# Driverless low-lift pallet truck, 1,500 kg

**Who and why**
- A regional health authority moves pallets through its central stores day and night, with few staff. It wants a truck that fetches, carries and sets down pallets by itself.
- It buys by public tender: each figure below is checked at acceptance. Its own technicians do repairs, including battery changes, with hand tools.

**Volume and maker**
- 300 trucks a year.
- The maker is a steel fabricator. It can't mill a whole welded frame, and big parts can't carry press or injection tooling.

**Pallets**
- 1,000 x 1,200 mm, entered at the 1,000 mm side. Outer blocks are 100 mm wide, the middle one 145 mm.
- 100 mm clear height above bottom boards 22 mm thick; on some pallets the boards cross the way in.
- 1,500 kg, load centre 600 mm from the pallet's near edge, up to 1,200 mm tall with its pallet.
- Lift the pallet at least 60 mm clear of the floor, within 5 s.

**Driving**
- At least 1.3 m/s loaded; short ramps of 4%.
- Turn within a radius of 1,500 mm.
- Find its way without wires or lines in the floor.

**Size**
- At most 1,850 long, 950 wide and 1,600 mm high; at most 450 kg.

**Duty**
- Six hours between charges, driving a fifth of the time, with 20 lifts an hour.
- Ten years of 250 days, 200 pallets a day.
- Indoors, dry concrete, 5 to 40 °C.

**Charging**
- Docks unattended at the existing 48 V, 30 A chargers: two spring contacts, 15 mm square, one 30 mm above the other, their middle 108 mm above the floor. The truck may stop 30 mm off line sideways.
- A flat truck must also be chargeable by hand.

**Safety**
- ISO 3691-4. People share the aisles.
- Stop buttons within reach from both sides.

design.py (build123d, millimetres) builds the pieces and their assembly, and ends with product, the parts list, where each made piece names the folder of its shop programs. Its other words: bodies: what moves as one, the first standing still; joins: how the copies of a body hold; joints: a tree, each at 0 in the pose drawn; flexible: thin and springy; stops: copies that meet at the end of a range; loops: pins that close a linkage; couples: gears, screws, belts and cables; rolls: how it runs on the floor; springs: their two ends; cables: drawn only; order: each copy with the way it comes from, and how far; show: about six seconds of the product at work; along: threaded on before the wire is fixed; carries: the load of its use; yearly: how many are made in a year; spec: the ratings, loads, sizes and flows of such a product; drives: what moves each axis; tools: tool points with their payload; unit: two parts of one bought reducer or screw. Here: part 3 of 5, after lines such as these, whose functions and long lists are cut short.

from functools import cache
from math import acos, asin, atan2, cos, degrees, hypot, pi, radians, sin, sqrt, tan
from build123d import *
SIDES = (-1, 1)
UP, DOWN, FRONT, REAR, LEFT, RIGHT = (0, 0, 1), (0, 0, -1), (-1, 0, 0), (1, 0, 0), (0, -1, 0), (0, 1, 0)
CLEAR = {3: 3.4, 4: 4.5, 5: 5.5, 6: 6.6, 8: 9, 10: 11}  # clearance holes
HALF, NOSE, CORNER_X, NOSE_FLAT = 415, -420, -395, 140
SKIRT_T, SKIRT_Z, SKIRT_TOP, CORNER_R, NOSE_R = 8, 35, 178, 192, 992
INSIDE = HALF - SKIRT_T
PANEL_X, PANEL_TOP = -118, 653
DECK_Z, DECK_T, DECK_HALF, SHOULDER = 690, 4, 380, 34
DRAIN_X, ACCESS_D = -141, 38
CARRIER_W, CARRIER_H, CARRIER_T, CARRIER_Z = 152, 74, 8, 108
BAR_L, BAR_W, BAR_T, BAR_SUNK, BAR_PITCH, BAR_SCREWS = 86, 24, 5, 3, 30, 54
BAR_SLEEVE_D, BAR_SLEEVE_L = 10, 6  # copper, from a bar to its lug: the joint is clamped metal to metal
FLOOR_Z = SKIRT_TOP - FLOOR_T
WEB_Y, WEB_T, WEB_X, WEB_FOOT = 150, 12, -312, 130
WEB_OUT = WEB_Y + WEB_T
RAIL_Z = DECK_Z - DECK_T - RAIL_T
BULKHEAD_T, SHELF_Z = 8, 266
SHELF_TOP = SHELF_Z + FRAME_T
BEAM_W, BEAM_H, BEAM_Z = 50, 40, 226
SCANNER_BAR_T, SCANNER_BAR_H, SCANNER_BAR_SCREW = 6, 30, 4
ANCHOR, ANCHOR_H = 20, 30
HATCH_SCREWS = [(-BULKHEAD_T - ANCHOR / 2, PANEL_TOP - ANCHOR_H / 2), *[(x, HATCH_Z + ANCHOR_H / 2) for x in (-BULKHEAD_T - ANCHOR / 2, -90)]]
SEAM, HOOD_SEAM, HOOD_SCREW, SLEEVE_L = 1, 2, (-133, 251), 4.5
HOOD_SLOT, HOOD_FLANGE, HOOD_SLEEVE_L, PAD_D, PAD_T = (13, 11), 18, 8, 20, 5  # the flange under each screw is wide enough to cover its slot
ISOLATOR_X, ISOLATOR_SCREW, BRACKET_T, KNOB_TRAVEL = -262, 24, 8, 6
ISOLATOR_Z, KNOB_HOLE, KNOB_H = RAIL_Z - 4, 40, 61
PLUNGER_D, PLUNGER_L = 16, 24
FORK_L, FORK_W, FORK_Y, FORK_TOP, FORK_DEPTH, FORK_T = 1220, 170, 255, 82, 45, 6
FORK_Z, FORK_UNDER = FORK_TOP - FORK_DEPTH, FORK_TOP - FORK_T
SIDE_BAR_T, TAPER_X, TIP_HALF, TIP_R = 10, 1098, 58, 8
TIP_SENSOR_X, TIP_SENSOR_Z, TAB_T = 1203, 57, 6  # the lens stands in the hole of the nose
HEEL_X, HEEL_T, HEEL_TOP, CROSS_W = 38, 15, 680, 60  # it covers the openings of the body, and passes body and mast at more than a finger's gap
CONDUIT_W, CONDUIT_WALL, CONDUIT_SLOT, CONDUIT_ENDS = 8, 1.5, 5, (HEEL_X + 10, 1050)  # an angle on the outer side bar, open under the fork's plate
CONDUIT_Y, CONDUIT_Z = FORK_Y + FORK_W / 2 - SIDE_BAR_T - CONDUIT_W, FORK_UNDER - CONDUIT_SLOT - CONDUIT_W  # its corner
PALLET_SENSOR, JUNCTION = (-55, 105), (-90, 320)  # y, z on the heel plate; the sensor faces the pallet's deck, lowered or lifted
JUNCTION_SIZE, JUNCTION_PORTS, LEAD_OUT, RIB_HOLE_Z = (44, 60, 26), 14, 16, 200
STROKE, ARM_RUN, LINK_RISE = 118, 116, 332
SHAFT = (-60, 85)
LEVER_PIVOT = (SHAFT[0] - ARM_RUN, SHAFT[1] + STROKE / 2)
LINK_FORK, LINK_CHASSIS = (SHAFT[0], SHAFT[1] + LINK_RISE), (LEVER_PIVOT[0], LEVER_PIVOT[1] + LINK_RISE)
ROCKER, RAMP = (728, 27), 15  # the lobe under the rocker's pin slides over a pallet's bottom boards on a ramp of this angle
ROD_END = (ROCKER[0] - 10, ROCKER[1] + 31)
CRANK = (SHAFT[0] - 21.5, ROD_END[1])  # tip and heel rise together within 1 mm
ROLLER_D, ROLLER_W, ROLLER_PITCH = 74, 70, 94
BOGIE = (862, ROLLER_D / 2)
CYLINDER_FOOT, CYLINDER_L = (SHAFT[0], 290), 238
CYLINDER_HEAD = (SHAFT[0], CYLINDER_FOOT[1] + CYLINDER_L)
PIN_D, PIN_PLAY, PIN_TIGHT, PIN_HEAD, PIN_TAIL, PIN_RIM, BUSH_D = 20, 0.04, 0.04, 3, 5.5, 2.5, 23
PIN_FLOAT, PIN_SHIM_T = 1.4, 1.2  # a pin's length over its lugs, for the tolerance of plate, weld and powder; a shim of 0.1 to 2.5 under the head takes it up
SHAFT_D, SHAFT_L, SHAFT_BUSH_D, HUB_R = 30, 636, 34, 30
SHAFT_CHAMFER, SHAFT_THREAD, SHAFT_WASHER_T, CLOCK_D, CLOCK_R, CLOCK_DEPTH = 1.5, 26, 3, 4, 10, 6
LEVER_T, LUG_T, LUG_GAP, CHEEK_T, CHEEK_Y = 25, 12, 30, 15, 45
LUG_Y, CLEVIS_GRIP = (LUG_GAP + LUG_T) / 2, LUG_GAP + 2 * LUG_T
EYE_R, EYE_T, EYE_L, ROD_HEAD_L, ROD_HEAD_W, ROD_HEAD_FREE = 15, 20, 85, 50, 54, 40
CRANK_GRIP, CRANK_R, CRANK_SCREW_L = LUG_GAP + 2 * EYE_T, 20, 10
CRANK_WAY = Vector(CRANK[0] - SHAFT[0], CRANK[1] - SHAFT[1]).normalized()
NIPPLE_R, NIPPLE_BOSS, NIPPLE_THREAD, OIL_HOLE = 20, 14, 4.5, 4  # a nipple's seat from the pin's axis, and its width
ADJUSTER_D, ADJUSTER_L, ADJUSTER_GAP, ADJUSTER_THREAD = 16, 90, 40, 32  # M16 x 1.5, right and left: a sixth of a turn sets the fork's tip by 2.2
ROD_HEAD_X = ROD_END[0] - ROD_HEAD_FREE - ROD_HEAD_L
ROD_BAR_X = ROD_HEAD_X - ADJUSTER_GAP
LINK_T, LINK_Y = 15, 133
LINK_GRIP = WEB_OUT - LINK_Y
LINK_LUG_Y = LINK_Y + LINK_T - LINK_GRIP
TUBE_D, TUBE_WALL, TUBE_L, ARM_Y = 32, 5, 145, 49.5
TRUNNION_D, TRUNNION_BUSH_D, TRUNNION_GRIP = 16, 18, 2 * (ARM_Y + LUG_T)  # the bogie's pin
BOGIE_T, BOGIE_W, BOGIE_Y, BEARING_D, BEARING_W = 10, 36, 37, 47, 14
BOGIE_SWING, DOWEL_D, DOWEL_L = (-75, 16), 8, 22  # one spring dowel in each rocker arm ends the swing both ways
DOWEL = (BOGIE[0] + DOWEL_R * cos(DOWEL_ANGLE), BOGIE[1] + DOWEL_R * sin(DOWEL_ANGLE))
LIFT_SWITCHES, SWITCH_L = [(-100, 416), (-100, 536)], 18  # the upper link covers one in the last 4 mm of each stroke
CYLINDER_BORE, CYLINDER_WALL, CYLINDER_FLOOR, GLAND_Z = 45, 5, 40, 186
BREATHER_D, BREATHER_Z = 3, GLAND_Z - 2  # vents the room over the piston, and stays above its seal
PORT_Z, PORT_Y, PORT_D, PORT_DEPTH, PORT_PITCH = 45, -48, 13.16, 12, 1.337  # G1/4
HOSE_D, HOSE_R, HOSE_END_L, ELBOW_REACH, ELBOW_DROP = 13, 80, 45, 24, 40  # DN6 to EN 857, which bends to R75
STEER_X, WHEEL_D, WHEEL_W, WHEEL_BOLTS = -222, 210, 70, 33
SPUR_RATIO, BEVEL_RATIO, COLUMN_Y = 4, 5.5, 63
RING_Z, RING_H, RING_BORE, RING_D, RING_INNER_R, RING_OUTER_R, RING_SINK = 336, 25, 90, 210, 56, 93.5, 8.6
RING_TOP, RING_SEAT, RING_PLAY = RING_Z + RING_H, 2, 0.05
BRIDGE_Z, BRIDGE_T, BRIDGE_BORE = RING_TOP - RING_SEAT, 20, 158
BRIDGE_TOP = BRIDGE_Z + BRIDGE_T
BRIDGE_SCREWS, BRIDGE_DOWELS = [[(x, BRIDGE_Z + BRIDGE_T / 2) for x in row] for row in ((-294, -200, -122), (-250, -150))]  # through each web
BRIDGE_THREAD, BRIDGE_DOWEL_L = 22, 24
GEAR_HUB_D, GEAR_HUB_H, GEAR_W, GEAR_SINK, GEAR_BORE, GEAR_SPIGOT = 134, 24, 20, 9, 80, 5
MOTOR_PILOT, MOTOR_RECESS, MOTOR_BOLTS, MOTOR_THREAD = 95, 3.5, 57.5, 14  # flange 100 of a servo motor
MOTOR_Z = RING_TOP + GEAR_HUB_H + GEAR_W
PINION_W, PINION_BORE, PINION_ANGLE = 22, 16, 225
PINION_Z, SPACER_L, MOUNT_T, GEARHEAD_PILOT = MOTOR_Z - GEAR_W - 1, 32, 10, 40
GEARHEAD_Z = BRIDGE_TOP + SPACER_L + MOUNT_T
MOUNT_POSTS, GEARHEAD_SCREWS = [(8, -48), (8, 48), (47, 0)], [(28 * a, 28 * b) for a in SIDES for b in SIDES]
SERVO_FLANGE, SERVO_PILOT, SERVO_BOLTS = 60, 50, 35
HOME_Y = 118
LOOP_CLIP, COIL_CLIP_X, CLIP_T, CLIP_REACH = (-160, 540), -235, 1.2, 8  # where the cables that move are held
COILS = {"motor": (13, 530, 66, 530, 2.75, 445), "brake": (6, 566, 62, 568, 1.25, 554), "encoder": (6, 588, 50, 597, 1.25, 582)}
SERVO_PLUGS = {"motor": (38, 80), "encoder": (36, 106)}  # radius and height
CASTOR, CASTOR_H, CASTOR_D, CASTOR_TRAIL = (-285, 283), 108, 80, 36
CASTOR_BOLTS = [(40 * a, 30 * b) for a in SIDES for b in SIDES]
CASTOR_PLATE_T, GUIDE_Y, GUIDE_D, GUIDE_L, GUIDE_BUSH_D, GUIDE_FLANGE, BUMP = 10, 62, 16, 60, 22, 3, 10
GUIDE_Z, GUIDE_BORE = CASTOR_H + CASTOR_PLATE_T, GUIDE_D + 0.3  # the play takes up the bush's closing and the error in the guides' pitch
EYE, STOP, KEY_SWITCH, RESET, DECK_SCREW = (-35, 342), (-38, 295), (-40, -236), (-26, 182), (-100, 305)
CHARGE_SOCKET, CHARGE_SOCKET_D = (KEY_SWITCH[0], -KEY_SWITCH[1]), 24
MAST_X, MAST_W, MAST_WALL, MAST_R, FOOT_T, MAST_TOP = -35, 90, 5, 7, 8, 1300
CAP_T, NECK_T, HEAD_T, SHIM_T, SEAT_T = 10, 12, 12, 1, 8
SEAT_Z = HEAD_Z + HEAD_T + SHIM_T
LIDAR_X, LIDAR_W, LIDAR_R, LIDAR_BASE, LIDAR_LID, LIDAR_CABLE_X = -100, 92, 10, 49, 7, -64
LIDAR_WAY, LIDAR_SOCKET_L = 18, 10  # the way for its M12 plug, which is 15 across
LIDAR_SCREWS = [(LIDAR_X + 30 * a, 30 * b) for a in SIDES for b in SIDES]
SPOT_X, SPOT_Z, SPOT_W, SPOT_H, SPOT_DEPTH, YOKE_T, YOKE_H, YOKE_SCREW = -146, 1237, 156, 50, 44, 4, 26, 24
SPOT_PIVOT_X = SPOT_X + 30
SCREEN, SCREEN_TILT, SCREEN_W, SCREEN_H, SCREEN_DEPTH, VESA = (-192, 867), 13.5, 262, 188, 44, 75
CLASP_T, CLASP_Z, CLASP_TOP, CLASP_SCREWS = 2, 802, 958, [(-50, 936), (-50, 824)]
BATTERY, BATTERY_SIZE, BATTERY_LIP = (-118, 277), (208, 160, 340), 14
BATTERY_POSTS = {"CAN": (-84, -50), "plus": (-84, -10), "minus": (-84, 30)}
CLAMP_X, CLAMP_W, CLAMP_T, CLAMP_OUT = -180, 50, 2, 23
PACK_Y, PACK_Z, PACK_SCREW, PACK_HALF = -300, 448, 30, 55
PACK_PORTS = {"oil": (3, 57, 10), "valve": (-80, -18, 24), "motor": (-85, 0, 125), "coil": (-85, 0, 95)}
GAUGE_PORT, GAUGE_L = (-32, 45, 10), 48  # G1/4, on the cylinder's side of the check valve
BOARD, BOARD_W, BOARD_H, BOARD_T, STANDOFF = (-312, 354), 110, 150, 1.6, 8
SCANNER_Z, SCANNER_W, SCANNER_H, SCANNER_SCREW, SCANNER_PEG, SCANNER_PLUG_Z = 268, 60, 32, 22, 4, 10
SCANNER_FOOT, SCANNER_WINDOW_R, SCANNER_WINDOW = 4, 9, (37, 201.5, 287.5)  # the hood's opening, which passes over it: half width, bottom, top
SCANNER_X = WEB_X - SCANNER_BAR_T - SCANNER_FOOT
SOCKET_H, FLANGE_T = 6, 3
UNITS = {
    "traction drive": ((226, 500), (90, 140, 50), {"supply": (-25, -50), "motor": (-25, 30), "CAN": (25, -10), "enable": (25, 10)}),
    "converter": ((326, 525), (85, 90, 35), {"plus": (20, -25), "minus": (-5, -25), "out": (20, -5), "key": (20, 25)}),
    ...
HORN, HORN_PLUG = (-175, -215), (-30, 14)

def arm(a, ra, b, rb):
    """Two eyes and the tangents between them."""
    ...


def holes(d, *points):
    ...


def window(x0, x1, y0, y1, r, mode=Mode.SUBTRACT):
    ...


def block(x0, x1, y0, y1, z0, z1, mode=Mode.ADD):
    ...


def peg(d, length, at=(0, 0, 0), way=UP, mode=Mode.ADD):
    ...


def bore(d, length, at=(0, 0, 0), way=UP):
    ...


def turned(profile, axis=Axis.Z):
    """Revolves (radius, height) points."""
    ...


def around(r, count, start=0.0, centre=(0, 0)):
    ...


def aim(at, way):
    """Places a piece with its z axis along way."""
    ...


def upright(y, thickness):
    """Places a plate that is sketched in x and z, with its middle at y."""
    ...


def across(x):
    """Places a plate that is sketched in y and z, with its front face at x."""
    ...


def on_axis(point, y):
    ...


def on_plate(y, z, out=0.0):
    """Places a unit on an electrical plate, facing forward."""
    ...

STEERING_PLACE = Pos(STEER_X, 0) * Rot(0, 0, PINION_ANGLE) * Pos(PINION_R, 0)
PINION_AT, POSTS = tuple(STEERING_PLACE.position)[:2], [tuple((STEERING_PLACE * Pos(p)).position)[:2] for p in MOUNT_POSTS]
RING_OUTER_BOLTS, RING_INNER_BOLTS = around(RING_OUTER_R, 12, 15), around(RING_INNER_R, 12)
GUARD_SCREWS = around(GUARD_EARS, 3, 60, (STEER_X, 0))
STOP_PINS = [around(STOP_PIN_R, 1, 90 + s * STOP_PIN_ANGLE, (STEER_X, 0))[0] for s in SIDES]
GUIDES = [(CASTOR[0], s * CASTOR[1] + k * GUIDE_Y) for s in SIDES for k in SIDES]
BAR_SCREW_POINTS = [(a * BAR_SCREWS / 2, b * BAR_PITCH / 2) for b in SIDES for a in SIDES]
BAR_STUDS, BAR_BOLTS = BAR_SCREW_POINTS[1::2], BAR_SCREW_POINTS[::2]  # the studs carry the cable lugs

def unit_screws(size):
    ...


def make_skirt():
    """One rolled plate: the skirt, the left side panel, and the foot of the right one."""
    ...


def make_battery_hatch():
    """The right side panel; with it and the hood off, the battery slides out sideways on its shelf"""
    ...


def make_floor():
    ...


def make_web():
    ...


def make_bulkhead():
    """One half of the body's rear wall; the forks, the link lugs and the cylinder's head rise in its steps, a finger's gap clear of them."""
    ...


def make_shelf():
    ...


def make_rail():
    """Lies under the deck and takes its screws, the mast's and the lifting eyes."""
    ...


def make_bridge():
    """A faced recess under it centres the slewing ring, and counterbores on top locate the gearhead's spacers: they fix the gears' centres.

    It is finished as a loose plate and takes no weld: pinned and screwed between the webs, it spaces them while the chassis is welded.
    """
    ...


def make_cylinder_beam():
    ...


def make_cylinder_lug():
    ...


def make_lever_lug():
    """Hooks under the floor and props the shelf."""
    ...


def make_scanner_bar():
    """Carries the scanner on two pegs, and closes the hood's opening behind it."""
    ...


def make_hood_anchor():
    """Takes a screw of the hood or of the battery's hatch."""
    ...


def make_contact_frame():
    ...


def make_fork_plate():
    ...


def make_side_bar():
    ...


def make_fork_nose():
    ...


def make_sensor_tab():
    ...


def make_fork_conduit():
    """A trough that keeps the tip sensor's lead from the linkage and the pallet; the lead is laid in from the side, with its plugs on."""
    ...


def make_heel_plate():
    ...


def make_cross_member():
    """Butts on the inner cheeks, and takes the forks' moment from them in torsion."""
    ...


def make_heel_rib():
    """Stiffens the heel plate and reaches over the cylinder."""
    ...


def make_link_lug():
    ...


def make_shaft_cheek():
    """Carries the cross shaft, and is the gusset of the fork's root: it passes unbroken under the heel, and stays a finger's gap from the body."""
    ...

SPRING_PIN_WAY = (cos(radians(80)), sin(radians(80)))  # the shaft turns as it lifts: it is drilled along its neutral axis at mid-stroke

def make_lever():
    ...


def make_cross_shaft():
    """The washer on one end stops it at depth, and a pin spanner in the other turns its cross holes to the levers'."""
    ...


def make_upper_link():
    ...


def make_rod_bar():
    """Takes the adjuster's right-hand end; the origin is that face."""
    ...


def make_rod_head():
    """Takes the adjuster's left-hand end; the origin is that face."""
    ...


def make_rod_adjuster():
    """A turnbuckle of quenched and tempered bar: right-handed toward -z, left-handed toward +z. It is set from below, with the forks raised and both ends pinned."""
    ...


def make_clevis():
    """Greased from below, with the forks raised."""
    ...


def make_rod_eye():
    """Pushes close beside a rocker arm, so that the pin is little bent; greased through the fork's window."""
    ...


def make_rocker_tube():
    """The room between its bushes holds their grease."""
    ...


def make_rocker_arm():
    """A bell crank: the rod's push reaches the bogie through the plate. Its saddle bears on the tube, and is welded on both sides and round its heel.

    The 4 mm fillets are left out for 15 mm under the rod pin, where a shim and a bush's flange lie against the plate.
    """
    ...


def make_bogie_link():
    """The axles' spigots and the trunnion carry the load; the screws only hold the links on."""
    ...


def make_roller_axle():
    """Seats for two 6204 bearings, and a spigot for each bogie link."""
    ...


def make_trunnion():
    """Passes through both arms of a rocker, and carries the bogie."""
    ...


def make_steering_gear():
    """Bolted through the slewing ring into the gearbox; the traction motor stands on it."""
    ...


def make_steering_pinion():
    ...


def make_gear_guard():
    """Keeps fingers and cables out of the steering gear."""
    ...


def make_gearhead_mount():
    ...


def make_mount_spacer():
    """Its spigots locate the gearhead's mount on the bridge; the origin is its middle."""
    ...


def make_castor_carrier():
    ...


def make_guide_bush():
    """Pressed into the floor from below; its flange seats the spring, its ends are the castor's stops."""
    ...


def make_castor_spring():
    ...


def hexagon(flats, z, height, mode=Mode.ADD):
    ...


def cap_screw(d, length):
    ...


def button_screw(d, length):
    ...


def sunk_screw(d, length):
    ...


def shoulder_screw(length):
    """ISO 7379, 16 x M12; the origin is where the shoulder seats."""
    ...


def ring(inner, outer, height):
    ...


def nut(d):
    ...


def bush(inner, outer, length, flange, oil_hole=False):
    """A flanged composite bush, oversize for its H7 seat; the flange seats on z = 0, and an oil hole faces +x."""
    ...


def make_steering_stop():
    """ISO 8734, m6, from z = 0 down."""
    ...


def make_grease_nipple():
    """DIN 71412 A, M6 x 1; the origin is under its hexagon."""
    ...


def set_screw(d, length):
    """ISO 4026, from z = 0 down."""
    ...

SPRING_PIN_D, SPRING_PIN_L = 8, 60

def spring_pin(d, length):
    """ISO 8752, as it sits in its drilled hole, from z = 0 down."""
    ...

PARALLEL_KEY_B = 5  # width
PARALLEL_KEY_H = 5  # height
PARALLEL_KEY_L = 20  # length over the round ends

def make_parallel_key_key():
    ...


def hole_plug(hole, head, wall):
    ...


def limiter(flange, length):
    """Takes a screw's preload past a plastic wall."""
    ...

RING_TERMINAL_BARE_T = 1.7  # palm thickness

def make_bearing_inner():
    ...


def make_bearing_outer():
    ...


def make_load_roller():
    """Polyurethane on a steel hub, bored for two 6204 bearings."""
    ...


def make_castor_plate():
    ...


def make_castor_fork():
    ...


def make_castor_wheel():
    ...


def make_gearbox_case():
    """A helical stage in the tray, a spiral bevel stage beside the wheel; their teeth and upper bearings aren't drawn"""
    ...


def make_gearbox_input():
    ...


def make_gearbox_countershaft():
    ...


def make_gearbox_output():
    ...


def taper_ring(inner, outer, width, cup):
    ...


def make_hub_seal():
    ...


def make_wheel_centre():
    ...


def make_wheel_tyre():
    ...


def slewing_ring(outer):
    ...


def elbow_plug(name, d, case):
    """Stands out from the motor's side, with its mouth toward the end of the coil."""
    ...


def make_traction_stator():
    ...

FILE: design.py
def make_traction_rotor():
    with BuildPart() as rotor:
        turned([(0, -55), (9.5, -55), (9.5, -25), (10, -25), (10, 18.1), (29.4, 22), (29.4, 122), (10, 125.9), (10, 172), (4, 172), (4, 184), (0, 184)])
        block(7, 12, -10, 10, -55, -25, Mode.SUBTRACT)
    return rotor.part


def make_traction_brake():
    with BuildPart() as brake:
        turned([(10.1, 140), (46, 140), (46, 147), (43, 147), (43, 150), (46, 150), (46, 170, 2), (10.1, 170)])
        elbow_plug("brake", 11, 43)
    return brake.part


def make_traction_encoder():
    with BuildPart() as encoder:
        turned([(10.5, 170), (30, 170), (30, 190, 3), (0, 190), (0, 186), (10.5, 186)])
        elbow_plug("encoder", 10, 30)
    return encoder.part


# ---------------------------------------------------------------- steering gearmotor, with its flange at z = 0

GEARHEAD_L, PINION_END = 80, PINION_Z - GEARHEAD_Z
KEY_SEAT = aim((PINION_BORE / 2 - 3, 0, PINION_W / 2 + 0.5), REAR) * Rot(0, 0, 90)


def make_gearhead_case():
    """Both flanges turn a flat side to the traction motor's cables."""
    with BuildPart() as case:
        with BuildSketch():
            RectangleRounded(70, 70, 6)
            holes(5, *GEARHEAD_SCREWS)
        extrude(amount=8)
        peg(62, GEARHEAD_L)
        peg(GEARHEAD_PILOT - 0.04, 5, way=DOWN)
        with BuildSketch(Plane.XY.offset(GEARHEAD_L)):
            RectangleRounded(SERVO_FLANGE, SERVO_FLANGE, 7)
            holes(5, *around(SERVO_BOLTS, 4, 45))
        extrude(amount=-12)
        bore(SERVO_PILOT, 3.5, (0, 0, GEARHEAD_L), DOWN)
        bore(20.06, 30, (0, 0, -5))
        bore(48, 40, (0, 0, 20))
        bore(20.06, 25, (0, 0, 60))
    return case.part


def make_gearhead_output():
    shoulder = PINION_END + PINION_W
    with BuildPart() as carrier:
        turned([(0, PINION_END + 0.5), (7.5, PINION_END + 0.5), (7.99, PINION_END + 1), (7.99, shoulder), (10, shoulder), (10, 20.1), (23, 20.1), (23, 44), (0, 44)])
        with BuildSketch(Plane(Pos(0, 0, PINION_END) * KEY_SEAT)):
            SlotOverall(PARALLEL_KEY_L, PARALLEL_KEY_B)
        extrude(amount=PARALLEL_KEY_H, mode=Mode.SUBTRACT)
        bore(5, 14, (0, 0, PINION_END))
    return carrier.part


def make_gearhead_input():
    with BuildPart() as sun:
        turned([(0, 44.5), (14, 44.5), (14, 59.9), (10, 59.9), (10, GEARHEAD_L - 1), (0, GEARHEAD_L - 1)])
        with BuildSketch(Plane.XY.offset(GEARHEAD_L)):
            Circle(7)
            with Locations((15.5, 0)):
                Rectangle(20, 20, mode=Mode.SUBTRACT)
        extrude(amount=-21, mode=Mode.SUBTRACT)
    return sun.part


def make_steering_stator():
    with BuildPart() as stator:
        with BuildSketch():
            RectangleRounded(SERVO_FLANGE, SERVO_FLANGE, 7)
            holes(CLEAR[5], *around(SERVO_BOLTS, 4, 45))
            holes(SERVO_PILOT, (0, 0))
        extrude(amount=8)
        pilot = SERVO_PILOT / 2 - 0.02
        turned([(7.03, 0), (10.5, 0), (10.5, -3), (pilot, -3), (pilot, 0), (29.5, 0), (29.5, 95), (7.03, 95), (7.03, 84), (17, 84), (17, 12), (7.03, 12)])
        peg(14, 12, (0, *SERVO_PLUGS["motor"]), LEFT)
    return stator.part


def make_steering_rotor():
    with BuildPart() as rotor:
        turned([(0, -20), (7, -20), (7, 12.1), (16.5, 15), (16.5, 81), (7, 83.9), (7, 97), (3, 97), (3, 110), (0, 110)])
        block(5.5, 10, -8, 8, -20, 0, Mode.SUBTRACT)
    return rotor.part


def make_steering_encoder():
    with BuildPart() as encoder:
        turned([(7.5, 95), (27, 95), (27, 118, 3), (0, 118), (0, 112), (7.5, 112)])
        peg(12, 12, (0, *SERVO_PLUGS["encoder"]), LEFT)
    return encoder.part


# ---------------------------------------------------------------- hydraulics


def make_cylinder_barrel():
    """Single acting, with piston seal, rod wiper and a filtered breather under the gland; the boss of its port holds a valve that shuts if the hose bursts."""
    r, port = CYLINDER_BORE / 2, (0, PORT_Y, PORT_Z)
    with BuildPart() as barrel:
        turned([(0, 25), (r + CYLINDER_WALL, 25), (r + CYLINDER_WALL, 200), (20, 208), (12.53, 208), (12.53, GLAND_Z), (r, GLAND_Z), (r, CYLINDER_FLOOR), (0, CYLINDER_FLOOR)])
        peg(40, 28, (0, -14, 0), RIGHT)
        block(-13, 13, -14, 14, 0, 25)
        bore(PIN_D, 28, (0, -14, 0), RIGHT)
        peg(22, -PORT_Y - r - 1, port, RIGHT)
        bore(PORT_D, PORT_DEPTH + 2, port, RIGHT)
        bore(6, 2 - PORT_Y - r, port, RIGHT)
        bore(BREATHER_D, r + CYLINDER_WALL, (0, 0, BREATHER_Z), LEFT)
    return barrel.part


def make_cylinder_rod():
    """The piston stands on the barrel's floor with the forks down, and meets the gland with them up."""
    r, top = CYLINDER_BORE / 2 - 0.03, GLAND_Z - STROKE
    with BuildPart() as rod:
        turned([(0, CYLINDER_FLOOR), (16, CYLINDER_FLOOR), (16, 50), (r, 50), (r, top), (12.5, top), (12.5, CYLINDER_L - 12), (0, CYLINDER_L - 12)])
        peg(40, 28, (0, -14, CYLINDER_L), RIGHT)
        bore(PIN_D, 28, (0, -14, CYLINDER_L), RIGHT)
    return rod.part


def make_hose_end():
    """The crimped end of the hose; the origin is the port's face."""
    with BuildPart() as end:
        peg(PORT_D, PORT_DEPTH, way=DOWN)
        hexagon(19, 0, 14)
        peg(18, HOSE_END_L)
        Hole(2.5)
    return end.part


def make_hose_elbow():
    """The other end, on a swivel nut; the hose leaves it along y."""
    with BuildPart() as elbow:
        peg(PORT_D, PORT_DEPTH, way=DOWN)
        hexagon(19, 0, 12)
        peg(14, ELBOW_REACH)
        peg(18, ELBOW_DROP + 9, (0, -9, ELBOW_REACH), RIGHT)
        bore(5, ELBOW_REACH + PORT_DEPTH, (0, 0, -PORT_DEPTH))
        bore(5, ELBOW_DROP + 3, (0, -3, ELBOW_REACH), RIGHT)
    return elbow.part


def make_pressure_sensor():
    """Weighs the load by the cylinder's pressure; an M12 socket at its end, and the origin at the port's face."""
    with BuildPart() as sensor:
        peg(PORT_D, PORT_DEPTH, way=DOWN)
        hexagon(19, 0, 8)
        turned([(0, 8), (9.5, 8), (9.5, GAUGE_L - 10, 1), (6, GAUGE_L - 10), (6, GAUGE_L), (0, GAUGE_L)])
        bore(3, PORT_DEPTH, (0, 0, -PORT_DEPTH))
    return sensor.part


def make_power_pack():
    """Motor, pump and valve block, and tank, sold as one; the origin is the middle of the block."""
    with BuildPart() as pack:
        turned([(0, 28), (44, 28), (44, 40), (40, 40), (40, 155, 5), (0, 155)])  # motor
        turned([(0, -145), (50, -145, 12), (50, -28), (0, -28)])  # tank
        peg(20, 75, (-40, 22, -55), FRONT)  # the filler's neck reaches out from under the deck, and is filled from above
        peg(24, 40, (-115, 22, -67))
        bore(94, 105, (0, 0, -135))
        bore(14, 80, (-35, 22, -55), FRONT)
        bore(4, 30, (-115, 22, -55))  # breather
        peg(44, 60, (-58, 0, 80))  # start contactor
        block(-PACK_HALF, PACK_HALF, -45, 45, -28, 28)  # with check valve and flow regulator
        peg(36, 45, (-PACK_HALF, -18, 0), FRONT)  # lowering valve
        peg(20, 22, (-PACK_HALF, 22, 0), FRONT)  # relief valve, set and sealed at 120 bar: 1500 kg needs 100 bar, and 110 with friction
        for name, d, way in (("oil", 22, LEFT), ("valve", 12, DOWN), ("motor", 16, REAR), ("coil", 10, REAR)):
            peg(d, 12, PACK_PORTS[name], way)
        bore(PORT_D, PORT_DEPTH + 2, PACK_PORTS["oil"], LEFT)
        bore(6, 30, PACK_PORTS["oil"], LEFT)
        bore(PORT_D, PORT_DEPTH + 2, GAUGE_PORT, LEFT)
        bore(6, 18, GAUGE_PORT, LEFT)
        bore(6, PACK_PORTS["oil"][0] - GAUGE_PORT[0], Vector(GAUGE_PORT) - (0, 16, 0), REAR)
        for s in SIDES:
            bore(8, 16, (PACK_HALF, s * PACK_SCREW, 0), FRONT)
    return pack.part


# ---------------------------------------------------------------- electrical units


def cased(size, sockets, fins=0):
    """A unit in a case with two fixing ears, its sockets on the front."""
    width, height, depth = size
    with BuildPart() as case:
        with BuildSketch():
            RectangleRounded(width - 8, height + 20, 3)
            holes(CLEAR[4], *unit_screws(size))
        extrude(amount=FLANGE_T)
        with BuildSketch():
            RectangleRounded(width, height, 3)
        extrude(amount=depth)
        for k in range(fins):
            for s in SIDES:
                with Locations((s * width / 2, 0, 8 + 7 * k)):
                    Box(8, height, 3.5, mode=Mode.SUBTRACT)
        for u, v in sockets.values():
            peg(13, SOCKET_H, (u, v, depth))
    return case.part


@cache
def unit(name, fins=0):
    return cased(*UNITS[name][1:], fins)


def make_junction_box():
    """Three M8 sockets for the sensors below, one for the outgoing lead above."""
    half = JUNCTION_SIZE[0] / 2
    with BuildPart() as box:
        add(cased(JUNCTION_SIZE, {}))
        for port, s in ((-1, -1), (0, -1), (1, -1), (1, 1)):
            peg(10, SOCKET_H, (s * half, port * JUNCTION_PORTS, LEAD_OUT), (s, 0, 0))
    return box.part


def make_battery():
    length, width, height = BATTERY_SIZE
    with BuildPart() as battery:
        with BuildSketch():
            RectangleRounded(length, width, 5)
        extrude(amount=height)
        block(10 - length / 2, length / 2 - 10, -width / 2 - 8, width / 2 + 8, 0, BATTERY_LIP + 4)
        for s in SIDES:
            with Locations((CLAMP_X - BATTERY[0], s * (width / 2 + 5), BATTERY_LIP + 5)):
                Box(CLAMP_W + 0.2, 10, 10, mode=Mode.SUBTRACT)  # the clamps lie in notches of its foot
        for z in (80, height - 80):
            block(-55, 55, width / 2 - 22, width / 2, z - 18, z + 18, Mode.SUBTRACT)  # grips, toward the hatch
        with BuildSketch(Plane.XY.offset(height)):  # one keyed plug takes both poles and the CAN lead
            add(arm(BATTERY_POSTS["CAN"], 10, BATTERY_POSTS["minus"], 14))
        extrude(amount=SOCKET_H)
    return battery.part


def make_horn():
    with BuildPart() as horn:
        with BuildSketch():
            add(arm((-32, 0), 7, (32, 0), 7))
            holes(CLEAR[4], (-32, 0), (32, 0))
        extrude(amount=FLANGE_T)
        turned([(0, 0), (26, 0), (26, 28, 3), (18, 28), (6, 20), (0, 20)])
        peg(10, 6, (0, *HORN_PLUG), RIGHT)
    return horn.part


def make_isolator():
    with BuildPart() as body:
        block(-26, 26, -35, 35, -60, 0)
        bore(PLUNGER_D + 0.1, PLUNGER_L + KNOB_TRAVEL, way=DOWN)
        for s in SIDES:
            bore(5, 10, (0, s * ISOLATOR_SCREW, 0), DOWN)
            peg(16, 8, (0, s * 35, -40), (0, s, 0))
    return body.part


def make_isolator_plunger():
    """Latches at both ends of its travel; the knob screws into it."""
    with BuildPart() as plunger:
        peg(PLUNGER_D, PLUNGER_L, way=DOWN)
        bore(8, 16, way=DOWN)
    return plunger.part


def make_isolator_knob():
    with BuildPart() as knob:
        turned([(0, -14), (4, -14), (4, 0), (5, 0), (5, BRACKET_T + KNOB_TRAVEL), (16, BRACKET_T + KNOB_TRAVEL), (16, KNOB_H - 19), (31, KNOB_H - 19, 2), (31, KNOB_H, 8), (0, KNOB_H)])
    return knob.part


@cache
def make_stop_head():
    with BuildPart() as head:
        turned([(0, -14), (11, -14), (11, 0), (14.5, 0), (14.5, 22), (19, 26), (19, 33, 2), (0, 33)])
    return head.part


@cache
def switch_back(d):
    """The contact block, whose ring screws on behind the deck."""
    with BuildPart() as back:
        peg(d, 40, (0, 0, -DECK_T), DOWN)
        bore(22, 12, (0, 0, -DECK_T), DOWN)
        peg(10, 6, (0, 0, -DECK_T - 40), DOWN)
    return back.part


def make_reset_button():
    with BuildPart() as head:
        turned([(0, -14), (11, -14), (11, 0), (14, 0), (14, 4), (11, 4), (11, 9), (13.5, 9), (13.5, 21, 2), (9, 21), (9, 23), (0, 23)])
    return head.part


def make_charge_socket():
    """Lies flush in the deck, under its cap; its ring screws on behind."""
    with BuildPart() as socket:
        turned([(0, -34), (CHARGE_SOCKET_D / 2, -34), (CHARGE_SOCKET_D / 2, 0), (16, 0), (16, 1), (15, 2), (12, 2), (12, 1.5), (0, 1.5)])
    return socket.part


def make_key_switch():
    with BuildPart() as head:
        turned([(0, -14), (11, -14), (11, 0), (14, 0), (14, 4), (11, 4), (11, 10), (13.5, 10), (13.5, 28, 2), (0, 28)])
        block(-2, 2, -9, 9, 28, 33)
    return head.part


@cache
def make_proximity_switch():
    """M12 x 1, with its lock nut; the origin is under the nut."""
    with BuildPart() as switch:
        peg(12, WEB_T, way=DOWN)
        hexagon(17, 0, 4)
        peg(11, SWITCH_L)
    return switch.part


def make_home_switch():
    with BuildPart() as switch:
        peg(12, BRIDGE_TOP - RING_Z + 1, way=DOWN)
        hexagon(17, 0, 4)
        peg(11, SWITCH_L)
    return switch.part


@cache
def make_photo_sensor():
    """M18 x 1, with an M8 socket at the side."""
    with BuildPart() as sensor:
        peg(18, HEEL_T, way=DOWN)
        hexagon(22, 0, 4)
        peg(18, 22)
        peg(8, 12, (0, 0, LEAD_OUT), REAR)
    return sensor.part


def make_scanner():
    """Hangs head down; its foot reaches back through the hood, with two locating pegs and an angled plug."""
    with BuildPart() as body:
        with BuildSketch(Plane.YZ.offset(SCANNER_FOOT)):
            RectangleRounded(SCANNER_W, SCANNER_H, 3)
            holes(CLEAR[4], *[(s * SCANNER_SCREW, -8) for s in SIDES])
        extrude(amount=-SCANNER_W - SCANNER_FOOT)
        block(-SCANNER_W, 1 - SCANNER_W, -6, 6, 4, 11, Mode.SUBTRACT)
        bore(8, 2, (-SCANNER_W, 0, -4), REAR)
        for s in SIDES:
            peg(SCANNER_PEG, 4, (SCANNER_FOOT, s * SCANNER_SCREW, 6), REAR)
        block(SCANNER_FOOT, SCANNER_FOOT + SCANNER_BAR_T, -5, 5, SCANNER_PLUG_Z - 12, SCANNER_PLUG_Z)
    return body.part


def make_scanner_window():
    with BuildPart() as cone:
        turned([(0, -16), (27, -16), (23, -64, 3), (0, -64)])
    return cone.part


def make_lidar_base():
    """Lifted off with its seat, it draws the slack of its lead out of the mast, and the plug is undone by hand."""
    with BuildPart() as base:
        with BuildSketch():
            RectangleRounded(LIDAR_W, LIDAR_W, LIDAR_R)
        extrude(amount=LIDAR_BASE - LIDAR_LID)
        with BuildSketch(Plane.YZ.offset(-LIDAR_W / 2)):
            window(-24, 24, 3, 27, 5, Mode.ADD)
        extrude(amount=8, mode=Mode.SUBTRACT)
        for s in SIDES:
            peg(14, 10, (8 - LIDAR_W / 2, 12 * s, 14), FRONT)  # capped service sockets
            bore(6, 3, (-2 - LIDAR_W / 2, 12 * s, 14), REAR)
        for x, y in LIDAR_SCREWS:
            bore(5, 12, (x - LIDAR_X, y, 0))
        peg(12, LIDAR_SOCKET_L, (LIDAR_CABLE_X - LIDAR_X, 0, 0), DOWN)  # keyed M12 socket for data and supply
    return base.part


def make_lidar_window():
    """Its flange is the lid of the base."""
    with BuildPart() as head:
        with BuildSketch():
            RectangleRounded(LIDAR_W, LIDAR_W, LIDAR_R)
        extrude(amount=-LIDAR_LID)
        chamfer(head.faces().sort_by(Axis.Z)[-1].edges(), 2)
        turned([(0, 0), (34.5, 0), (33.5, 33), (31.5, 34), (31, 54), (0, 54)])
    return head.part


def make_lidar_cap():
    with BuildPart() as cap:
        turned([(0, 54), (47.5, 54), (47.5, 57), (40, 60), (0, 60)])
    return cap.part


def make_spot_lamp():
    """Throws a mark on the floor ahead; the origin is the middle of its face."""
    with BuildPart() as lamp:
        with BuildSketch(Plane.YZ):
            SlotOverall(SPOT_W, SPOT_H)
        extrude(amount=SPOT_DEPTH)
        chamfer(lamp.faces().sort_by(Axis.X)[-1].edges(), 6)
        add(make_spot_lens(), mode=Mode.SUBTRACT)
        for s in SIDES:
            peg(14, 8, (SPOT_PIVOT_X - SPOT_X, s * SPOT_W / 2, 0), (0, -s, 0))
            bore(5, 10, (SPOT_PIVOT_X - SPOT_X, s * SPOT_W / 2, 0), (0, -s, 0))
    return lamp.part


@cache
def make_spot_lens():
    """Its rim lies behind the lamp's bezel."""
    with BuildPart() as lens:
        for inset, start, depth in ((6, -2, 4), (3, 2, 1.5)):
            with BuildSketch(Plane.YZ.offset(start)):
                SlotOverall(SPOT_W - inset, SPOT_H - inset)
            extrude(amount=depth)
    return lens.part


def make_side_lamp():
    with BuildPart() as lamp:
        turned([(0, -10), (8, -10), (8, 0), (23, 0), (23, 16), (22, 16), (22, 18), (23, 18), (23, 47), (22.4, 47), (22.4, 48), (23, 48), (23, 60, 7), (0, 60)])
    return lamp.part


def make_pendant_socket():
    with BuildPart() as socket:
        turned([(0, -10), (8, -10), (8, 0), (11, 0), (11, 26, 3), (0, 26)])
        peg(18, 26, (0, 0, 15), RIGHT)
    return socket.part


def make_screen_case():
    """A 10.1 inch panel computer; the origin is the middle of its face."""
    with BuildPart() as case:
        with BuildSketch():
            RectangleRounded(SCREEN_W, SCREEN_H, 8)
        extrude(amount=-12)
        with BuildSketch():
            RectangleRounded(SCREEN_W - 14, SCREEN_H - 14, 6)
        extrude(amount=-SCREEN_DEPTH)
        block(-109, 109, -71, 71, -1, 0, Mode.SUBTRACT)
        with Locations((0, 0, -30)):
            with GridLocations(SCREEN_W - 14, 7, 2, 17):
                Box(6, 3, 14, mode=Mode.SUBTRACT)  # vents
        for s in SIDES:
            for y in (-55, -46, 46, 55):
                bore(5, 3, (s * (SCREEN_W - 14) / 2, y, -17), (-s, 0, 0))  # for the clips of a panel mounting
        with Locations((0, 0, -SCREEN_DEPTH)):
            with GridLocations(VESA, VESA, 2, 2):
                Cylinder(2, 16, mode=Mode.SUBTRACT)
    return case.part


def make_screen_glass():
    with BuildPart() as glass:
        block(-108, 108, -70, 70, -1, 0)
    return glass.part


# ---------------------------------------------------------------- assembly

FORKS = [s * FORK_Y for s in SIDES]
PAIRS = [(y, k) for y in FORKS for k in SIDES]  # each fork, and its two sides
ROLLERS = [(BOGIE[0] + k * ROLLER_PITCH / 2, y) for y, k in PAIRS]
WHEEL_PLACE = Pos(STEER_X, 0, WHEEL_D / 2)
MOTOR_PLACE, GEARHEAD_PLACE = Pos(STEER_X, 0, MOTOR_Z), STEERING_PLACE * Pos(0, 0, GEARHEAD_Z)
SERVO_PLACE = GEARHEAD_PLACE * Pos(0, 0, GEARHEAD_L)
SERVO_CASE_PLACE = SERVO_PLACE * Rot(0, 0, -90)  # its plugs face away from the steering axis
PACK_PLACE = Pos(-BULKHEAD_T - PACK_HALF, PACK_Y, PACK_Z)
CARRIER_PLACE = Location(Plane((NOSE + CARRIER_T, 0, CARRIER_Z), x_dir=LEFT, z_dir=FRONT))
JUNCTION_PLACE = Location(Plane((HEEL_X, *JUNCTION), x_dir=UP, z_dir=FRONT))

BOARD_PLACE = on_plate(*BOARD, STANDOFF)
SCANNER_PLACE, LIDAR_PLACE = Pos(SCANNER_X, 0, SCANNER_Z), Pos(LIDAR_X, 0, SEAT_Z + SEAT_T)
CASTOR_PLACES = [Pos(CASTOR[0], s * CASTOR[1], CASTOR_H) for s in SIDES]
STOPS = [(STOP[0], s * STOP[1]) for s in SIDES]
SLEEVE_END = CARRIER_T - BAR_SUNK - BAR_SLEEVE_L
LUG_PLACES = [CARRIER_PLACE * Pos(u, v, SLEEVE_END) * Rot(0, 180, 0) for u, v in BAR_STUDS]
BAR_SEATS = [(u, v, (SLEEVE_END - RING_TERMINAL_BARE_T) * ((u, v) in BAR_STUDS)) for u, v in BAR_SCREW_POINTS]
CLIP_LEGS = 2 * CLIP_T + 0.2
HOOD_SEAT = HALF + (HOOD_SCREW[0] + HOOD_FLANGE / 2 - PANEL_X) * tan(radians(1))
ANCHOR_Y = HOOD_SEAT - HOOD_SLEEVE_L - ANCHOR / 2
CLASP_Y = MAST_W / 2 + CLASP_T
ON_SHIM = Pos(0, 0, PIN_SHIM_T)
# Each pin: where its shim lies, which way its head faces, and its grip
LINK_PINS = [(on_axis(p, s * y), (0, s, 0), LINK_GRIP) for p, y in ((LINK_CHASSIS, WEB_OUT), (LINK_FORK, LINK_Y + LINK_T)) for s in SIDES]
LEVER_PINS = [(on_axis(LEVER_PIVOT, s * (FORK_Y - CLEVIS_GRIP / 2)), (0, -s, 0), CLEVIS_GRIP) for s in SIDES]
CRANK_PINS = [(on_axis(CRANK, s * (FORK_Y + CRANK_GRIP / 2)), (0, s, 0), CRANK_GRIP) for s in SIDES]
CYLINDER_PINS = [(on_axis(p, CLEVIS_GRIP / 2), RIGHT, CLEVIS_GRIP) for p in (CYLINDER_FOOT, CYLINDER_HEAD)]
ROCKER_PINS = [(on_axis(ROCKER, s * (FORK_Y + FORK_W / 2)), (0, s, 0), FORK_W) for s in SIDES]
ROD_PINS, TRUNNIONS = [[(on_axis(p, s * (FORK_Y - TRUNNION_GRIP / 2)), (0, -s, 0), TRUNNION_GRIP) for s in SIDES] for p in (ROD_END, BOGIE)]
LARGE_PINS = LINK_PINS + LEVER_PINS + CRANK_PINS + CYLINDER_PINS + ROCKER_PINS + ROD_PINS
CRANK_OUT = (CRANK_WAY.X, 0, CRANK_WAY.Y)
ADJUSTER_X, EYE_Y = ROD_BAR_X + ADJUSTER_GAP / 2, ROD_HEAD_W / 2 + EYE_T
CLEVIS_Y = (LUG_GAP + EYE_T) / 2
NIPPLES = [
    *[aim((CRANK[0], y + k * CLEVIS_Y, CRANK[1] - NIPPLE_R), DOWN) for y, k in PAIRS],
    *[aim((ROD_END[0] + NIPPLE_R, y + k * (EYE_Y - EYE_T / 2), ROD_END[1]), REAR) for y, k in PAIRS],
    *[aim((ROCKER[0] + TUBE_D / 2, y, ROCKER[1]), REAR) for y in FORKS],
]
CYLINDER_PORT, PUMP_PORT = aim((SHAFT[0], PORT_Y, CYLINDER_FOOT[1] + PORT_Z), LEFT), PACK_PLACE * aim(PACK_PORTS["oil"], RIGHT)
GAUGE_PLACE = PACK_PLACE * aim(GAUGE_PORT, RIGHT)
COIL_CLIPS = {name: Location(Plane((COIL_CLIP_X, WEB_Y, z), x_dir=DOWN, z_dir=LEFT)) for name, (_, z, *_) in COILS.items()}

if __name__ == "__main__":
    assembly = Compound(
        children=[
            # Chassis
            Pos() * make_skirt(),  # Skirt-1
            Pos(0, 0, FLOOR_Z) * make_floor(),  # Floor-1
            *[upright(s * (WEB_Y + WEB_T / 2), WEB_T) * make_web() for s in SIDES],  # Web
            *[place * make_bulkhead() for place in (Rot(0, 0, 180) * across(0), across(-BULKHEAD_T))],  # Bulkhead
            *[place * make_shelf() for place in (Pos(0, 0, SHELF_TOP) * Rot(180, 0, 0), Pos(0, 0, SHELF_Z))],  # Shelf
            Pos(0, 0, RAIL_Z) * make_rail(),  # Rail-1
            Pos(0, 0, BRIDGE_Z) * make_bridge(),  # Bridge-1
            *[aim(on_axis(p, s * WEB_OUT), (0, s, 0)) * spring_pin(DOWEL_D, BRIDGE_DOWEL_L) for p in BRIDGE_DOWELS for s in SIDES],  # Bridge dowel
            *[aim(on_axis(p, s * WEB_OUT), (0, s, 0)) * cap_screw(10, 30) for p in BRIDGE_SCREWS for s in SIDES],  # Bridge screw
            Pos(SHAFT[0], 0, BEAM_Z + BEAM_H / 2) * make_cylinder_beam(),  # Cylinder beam-1
            *[upright(s * LUG_Y, LUG_T) * make_cylinder_lug() for s in SIDES],  # Cylinder lug
            *[upright(y + k * LUG_Y, LUG_T) * make_lever_lug() for y, k in PAIRS],  # Lever lug
            Pos(0, 0, SCANNER_Z) * across(WEB_X - SCANNER_BAR_T) * make_scanner_bar(),  # Scanner bar-1
            *[aim((WEB_X - SCANNER_BAR_T, s * (WEB_Y + WEB_T / 2), SCANNER_Z + SCANNER_BAR_SCREW), FRONT) * button_screw(6, 16) for s in SIDES],  # Scanner bar screw
            *[Pos(on_axis(p, y)) * make_hood_anchor() for p, y in [(HOOD_SCREW, s * ANCHOR_Y) for s in SIDES] + [(p, INSIDE - ANCHOR / 2) for p in HATCH_SCREWS]],  # Hood anchor
            Location(Plane((0, INSIDE, 0), x_dir=FRONT, z_dir=RIGHT)) * make_battery_hatch(),  # Battery hatch-1
            *[aim(on_axis(p, HALF), RIGHT) * sunk_screw(6, 20) for p in HATCH_SCREWS],  # Hatch screw
            Pos(0, 0, CARRIER_Z) * across(NOSE + SKIRT_T) * make_contact_frame(),  # Contact frame-1
            *[aim(on_axis(SHAFT, s * HALF), (0, s, 0)) * hole_plug(ACCESS_D, 44, SKIRT_T) for s in SIDES],  # Access plug
            # Castors
            *[Pos(x, y, FLOOR_Z) * make_guide_bush() for x, y in GUIDES],  # Guide bush
            *[Pos(x, y, GUIDE_Z) * make_castor_spring() for x, y in GUIDES],  # Castor spring
            *[Pos(x, y, GUIDE_Z) * shoulder_screw(GUIDE_L) for x, y in GUIDES],  # Guide screw
            *[aim((x, y, CASTOR_H), DOWN) * nut(12) for x, y in GUIDES],  # Guide nut
            *[place * make_castor_carrier() for place in CASTOR_PLACES],  # Castor carrier
            *[place * make_castor_plate() for place in CASTOR_PLACES],  # Castor plate
            *[place * make_castor_fork() for place in CASTOR_PLACES],  # Castor fork
            *[place * aim((-CASTOR_TRAIL, 0, CASTOR_D / 2 - CASTOR_H), RIGHT) * make_castor_wheel() for place in CASTOR_PLACES],  # Castor wheel
            *[place * aim((x, y, -4), DOWN) * cap_screw(8, 12) for place in CASTOR_PLACES for x, y in CASTOR_BOLTS],  # Castor screw
            # Drive unit
            Pos(STEER_X, 0, RING_Z) * slewing_ring(True),  # Slewing outer ring-1
            Pos(STEER_X, 0, RING_Z) * slewing_ring(False),  # Slewing inner ring-1
            *[aim((STEER_X + x, y, RING_Z + RING_SINK), DOWN) * cap_screw(8, 30) for x, y in RING_OUTER_BOLTS],  # Ring screw
            WHEEL_PLACE * make_gearbox_case(),  # Gearbox case-1
            WHEEL_PLACE * make_gearbox_input(),  # Gearbox input-1
            WHEEL_PLACE * Pos(0, COLUMN_Y) * make_gearbox_countershaft(),  # Gearbox countershaft-1
            WHEEL_PLACE * make_gearbox_output(),  # Gearbox output-1
            WHEEL_PLACE * aim((0, 40, 0), LEFT) * taper_ring(35, 72, 18, True),  # Hub bearing cup-1
            WHEEL_PLACE * aim((0, 40, 0), LEFT) * taper_ring(35, 72, 18, False),  # Hub bearing cone-1
            WHEEL_PLACE * aim((0, 105, 0), LEFT) * taper_ring(20, 47, 15, True),  # Tail bearing cup-1
            WHEEL_PLACE * aim((0, 105, 0), LEFT) * taper_ring(20, 47, 15, False),  # Tail bearing cone-1
            WHEEL_PLACE * aim((0, 13, 0), RIGHT) * make_hub_seal(),  # Hub seal-1
            WHEEL_PLACE * make_wheel_centre(),  # Wheel centre-1
            WHEEL_PLACE * make_wheel_tyre(),  # Wheel tyre-1
            *[WHEEL_PLACE * aim((x, -10, z), LEFT) * cap_screw(10, 20) for x, z in around(WHEEL_BOLTS, 5)],  # Wheel screw
            Pos(STEER_X, 0, RING_TOP) * make_steering_gear(),  # Steering gear-1
            *[Pos(x, y, BRIDGE_TOP) * make_steering_stop() for x, y in STOP_PINS],  # Steering stop
            *[Pos(STEER_X + x, y, MOTOR_Z - GEAR_SINK) * cap_screw(8, 70) for x, y in RING_INNER_BOLTS],  # Gear screw
            MOTOR_PLACE * make_traction_stator(),  # Traction stator-1
            MOTOR_PLACE * make_traction_rotor(),  # Traction rotor-1
            MOTOR_PLACE * make_traction_brake(),  # Traction brake-1
            MOTOR_PLACE * make_traction_encoder(),  # Traction encoder-1
            *[MOTOR_PLACE * Pos(x, y, 10) * cap_screw(8, 20) for x, y in around(MOTOR_BOLTS, 4, 45)],  # Motor screw
            *[Pos(x, y, BRIDGE_TOP + SPACER_L / 2) * make_mount_spacer() for x, y in POSTS],  # Mount spacer
            GEARHEAD_PLACE * Pos(0, 0, -MOUNT_T) * make_gearhead_mount(),  # Gearhead mount-1
            *[Pos(x, y, GEARHEAD_Z) * cap_screw(8, 60) for x, y in POSTS],  # Mount screw
            GEARHEAD_PLACE * make_gearhead_case(),  # Gearhead case-1
            GEARHEAD_PLACE * make_gearhead_output(),  # Gearhead output-1
            GEARHEAD_PLACE * make_gearhead_input(),  # Gearhead input-1
            *[GEARHEAD_PLACE * aim((x, y, -MOUNT_T), DOWN) * sunk_screw(5, 16) for x, y in GEARHEAD_SCREWS],  # Gearhead screw
            SERVO_CASE_PLACE * make_steering_stator(),  # Steering stator-1
            SERVO_PLACE * make_steering_rotor(),  # Steering rotor-1
            SERVO_CASE_PLACE * make_steering_encoder(),  # Steering encoder-1
            *[SERVO_PLACE * Pos(x, y, 8) * cap_screw(5, 16) for x, y in around(SERVO_BOLTS, 4, 45)],  # Servo screw
            STEERING_PLACE * Pos(0, 0, PINION_Z) * make_steering_pinion(),  # Steering pinion-1
            STEERING_PLACE * Pos(0, 0, PINION_Z) * KEY_SEAT * make_parallel_key_key(),  # Pinion key-1
            STEERING_PLACE * Pos(0, 0, PINION_Z - 1.5) * ring(5.3, 20, 1.5),  # Pinion washer-1
            STEERING_PLACE * aim((0, 0, PINION_Z - 1.5), DOWN) * button_screw(5, 12),  # Pinion screw-1
            Pos(STEER_X, HOME_Y, BRIDGE_TOP) * make_home_switch(),  # Home switch-1
            Pos(0, 0, BRIDGE_TOP) * make_gear_guard(),  # Gear guard-1
            *[Pos(x, y, BRIDGE_TOP + SLEEVE_L) * limiter(14, SLEEVE_L) for x, y in GUARD_SCREWS],  # Limiter
            *[Pos(x, y, BRIDGE_TOP + SLEEVE_L + 1) * button_screw(6, 16) for x, y in GUARD_SCREWS],  # Guard screw
            # Fork frame
            *[Pos(0, y, FORK_UNDER) * make_fork_plate() for y in FORKS],  # Fork plate
            *[upright(y + k * (FORK_W - SIDE_BAR_T) / 2, SIDE_BAR_T) * make_side_bar() for y, k in PAIRS],  # Side bar
            *[Pos(0, y) * make_fork_nose() for y in FORKS],  # Fork nose
            *[Pos(0, y) * across(TIP_SENSOR_X) * make_sensor_tab() for y in FORKS],  # Sensor tab
            *[Location(Plane((sum(CONDUIT_ENDS) / 2, s * CONDUIT_Y, CONDUIT_Z), x_dir=(0, s, 0), z_dir=(s, 0, 0))) * make_fork_conduit() for s in SIDES],  # Fork conduit
            across(HEEL_X) * make_heel_plate(),  # Heel plate-1
            Pos(HEEL_X - CROSS_W / 2, 0, FORK_Z + FORK_DEPTH / 2) * make_cross_member(),  # Cross member-1
            *[upright(s * LUG_Y, LUG_T) * make_heel_rib() for s in SIDES],  # Heel rib
            *[upright(s * (LINK_LUG_Y + LUG_T / 2), LUG_T) * make_link_lug() for s in SIDES],  # Link lug
            *[upright(y + k * (CHEEK_Y + CHEEK_T / 2), CHEEK_T) * make_shaft_cheek() for y, k in PAIRS],  # Shaft cheek
            *[aim(on_axis(SHAFT, y + k * (CHEEK_Y + CHEEK_T)), (0, k, 0)) * bush(SHAFT_D, SHAFT_BUSH_D, 16, 42) for y, k in PAIRS],  # Shaft bush
            *[aim((TIP_SENSOR_X, s * FORK_Y, TIP_SENSOR_Z), FRONT) * Rot(0, 0, 90 - 90 * s) * make_photo_sensor() for s in SIDES],
            aim((HEEL_X, *PALLET_SENSOR), FRONT) * Rot(0, 0, -90) * make_photo_sensor(),
            JUNCTION_PLACE * make_junction_box(),  # Junction box-1
            *[JUNCTION_PLACE * Pos(u, v, FLANGE_T) * button_screw(4, 8) for u, v in unit_screws(JUNCTION_SIZE)],  # Junction screw
            # Linkage
            *[upright(y, LEVER_T) * make_lever() for y in FORKS],  # Lever
            upright(0, 0) * Pos(*SHAFT) * Rot(0, 0, degrees(atan2(*SPRING_PIN_WAY[::-1]))) * make_cross_shaft(),  # Cross shaft-1
            *[aim(on_axis(SHAFT, y), (SPRING_PIN_WAY[0], 0, SPRING_PIN_WAY[1])) * Pos(0, 0, SPRING_PIN_L / 2) * spring_pin(SPRING_PIN_D, SPRING_PIN_L) for y in FORKS],  # Spring pin
            *[aim(on_axis(SHAFT, s * SHAFT_L / 2), (0, s, 0)) * ring(13, 37, SHAFT_WASHER_T) for s in SIDES],  # Shaft washer
            *[aim(on_axis(SHAFT, s * (SHAFT_L / 2 + SHAFT_WASHER_T)), (0, s, 0)) * cap_screw(12, 25) for s in SIDES],  # Shaft screw
            *[aim(on_axis(LEVER_PIVOT, y + k * LEVER_T / 2), (0, k, 0)) * bush(PIN_D, BUSH_D, 11.5, 30) for y, k in PAIRS],  # Short bush
            *[aim(on_axis(CRANK, y), CRANK_OUT) * Pos(0, 0, (PIN_D - PIN_PLAY) / 2 + CRANK_SCREW_L) * set_screw(6, CRANK_SCREW_L) for y in FORKS],  # Crank screw
            *[upright(s * (LINK_Y + LINK_T / 2), LINK_T) * make_upper_link() for s in SIDES],  # Upper link
            *[aim(on_axis(p, s * y), (0, s * k, 0)) * bush(PIN_D, BUSH_D, 16.5, 30) for s in SIDES for p, y, k in ((LINK_CHASSIS, LINK_Y + LINK_T, 1), (LINK_FORK, LINK_Y, -1))],  # Link bush
            *[Pos(ROD_BAR_X, y, CRANK[1]) * make_rod_bar() for y in FORKS],  # Rod bar
            *[upright(y + k * CLEVIS_Y, EYE_T) * Pos(*CRANK) * make_clevis() for y, k in PAIRS],  # Clevis
            *[aim((ADJUSTER_X, y, CRANK[1]), REAR) * make_rod_adjuster() for y in FORKS],  # Rod adjuster
            *[aim((ROD_BAR_X, y, CRANK[1]), REAR) * nut(ADJUSTER_D) for y in FORKS],  # Rod nut
            *[aim((ROD_HEAD_X, y, CRANK[1]), FRONT) * nut(ADJUSTER_D) for y in FORKS],  # Left-hand nut
            *[Pos(ROD_HEAD_X, y, CRANK[1]) * make_rod_head() for y in FORKS],  # Rod head
            *[upright(y + k * (EYE_Y - EYE_T / 2), EYE_T) * Pos(*ROD_END) * Rot(0, 0, 180) * make_rod_eye() for y, k in PAIRS],  # Rod eye
            *[Location(Plane(on_axis(p, y + k * face), x_dir=nipple, z_dir=(0, k * way, 0))) * bush(PIN_D, BUSH_D, 21.5, 30, True) for p, face, way, nipple in ((CRANK, LUG_GAP / 2, -1, DOWN), (ROD_END, EYE_Y, 1, REAR)) for y, k in PAIRS],  # Rod bush
            *[aim(on_axis(ROCKER, y), RIGHT) * make_rocker_tube() for y in FORKS],  # Rocker tube
            *[upright(y + k * (ARM_Y + LUG_T / 2), LUG_T) * make_rocker_arm() for y, k in PAIRS],  # Rocker arm
            *[aim(on_axis(ROCKER, y + k * TUBE_L / 2), (0, k, 0)) * bush(PIN_D, BUSH_D, 21.5, 30) for y, k in PAIRS],  # Rocker bush
            *[place * make_grease_nipple() for place in NIPPLES],  # Grease nipple
            *[aim(on_axis(BOGIE, y + k * ARM_Y), (0, -k, 0)) * bush(TRUNNION_D, TRUNNION_BUSH_D, 12, 24) for y, k in PAIRS],  # Trunnion bush
            *[aim(at, way) * ON_SHIM * make_trunnion() for at, way, _ in TRUNNIONS],  # Trunnion
            *[aim(on_axis(DOWEL, y + k * (ARM_Y + LUG_T)), (0, k, 0)) * Rot(0, 0, 90 - 90 * k) * spring_pin(DOWEL_D, DOWEL_L) for y, k in PAIRS],  # Stop dowel
            *[aim(on_axis(BOGIE, y + k * BOGIE_Y), (0, k, 0)) * make_bogie_link() for y, k in PAIRS],  # Bogie link
            *[aim((x, y, BOGIE[1]), RIGHT) * make_roller_axle() for x, y in ROLLERS],  # Roller axle
            *[aim((x, y, BOGIE[1]), RIGHT) * make_load_roller() for x, y in ROLLERS],  # Load roller
            *[aim((x, y + k * ROLLER_W / 2, BOGIE[1]), (0, -k, 0)) * make_bearing_inner() for x, y in ROLLERS for k in SIDES],  # Roller bearing inner
            *[aim((x, y + k * ROLLER_W / 2, BOGIE[1]), (0, -k, 0)) * make_bearing_outer() for x, y in ROLLERS for k in SIDES],  # Roller bearing outer
            *[aim((x, y + k * ROLLER_W / 2, BOGIE[1]), (0, k, 0)) * ring(20.1, 28, BOGIE_Y - ROLLER_W / 2) for x, y in ROLLERS for k in SIDES],  # Roller shim
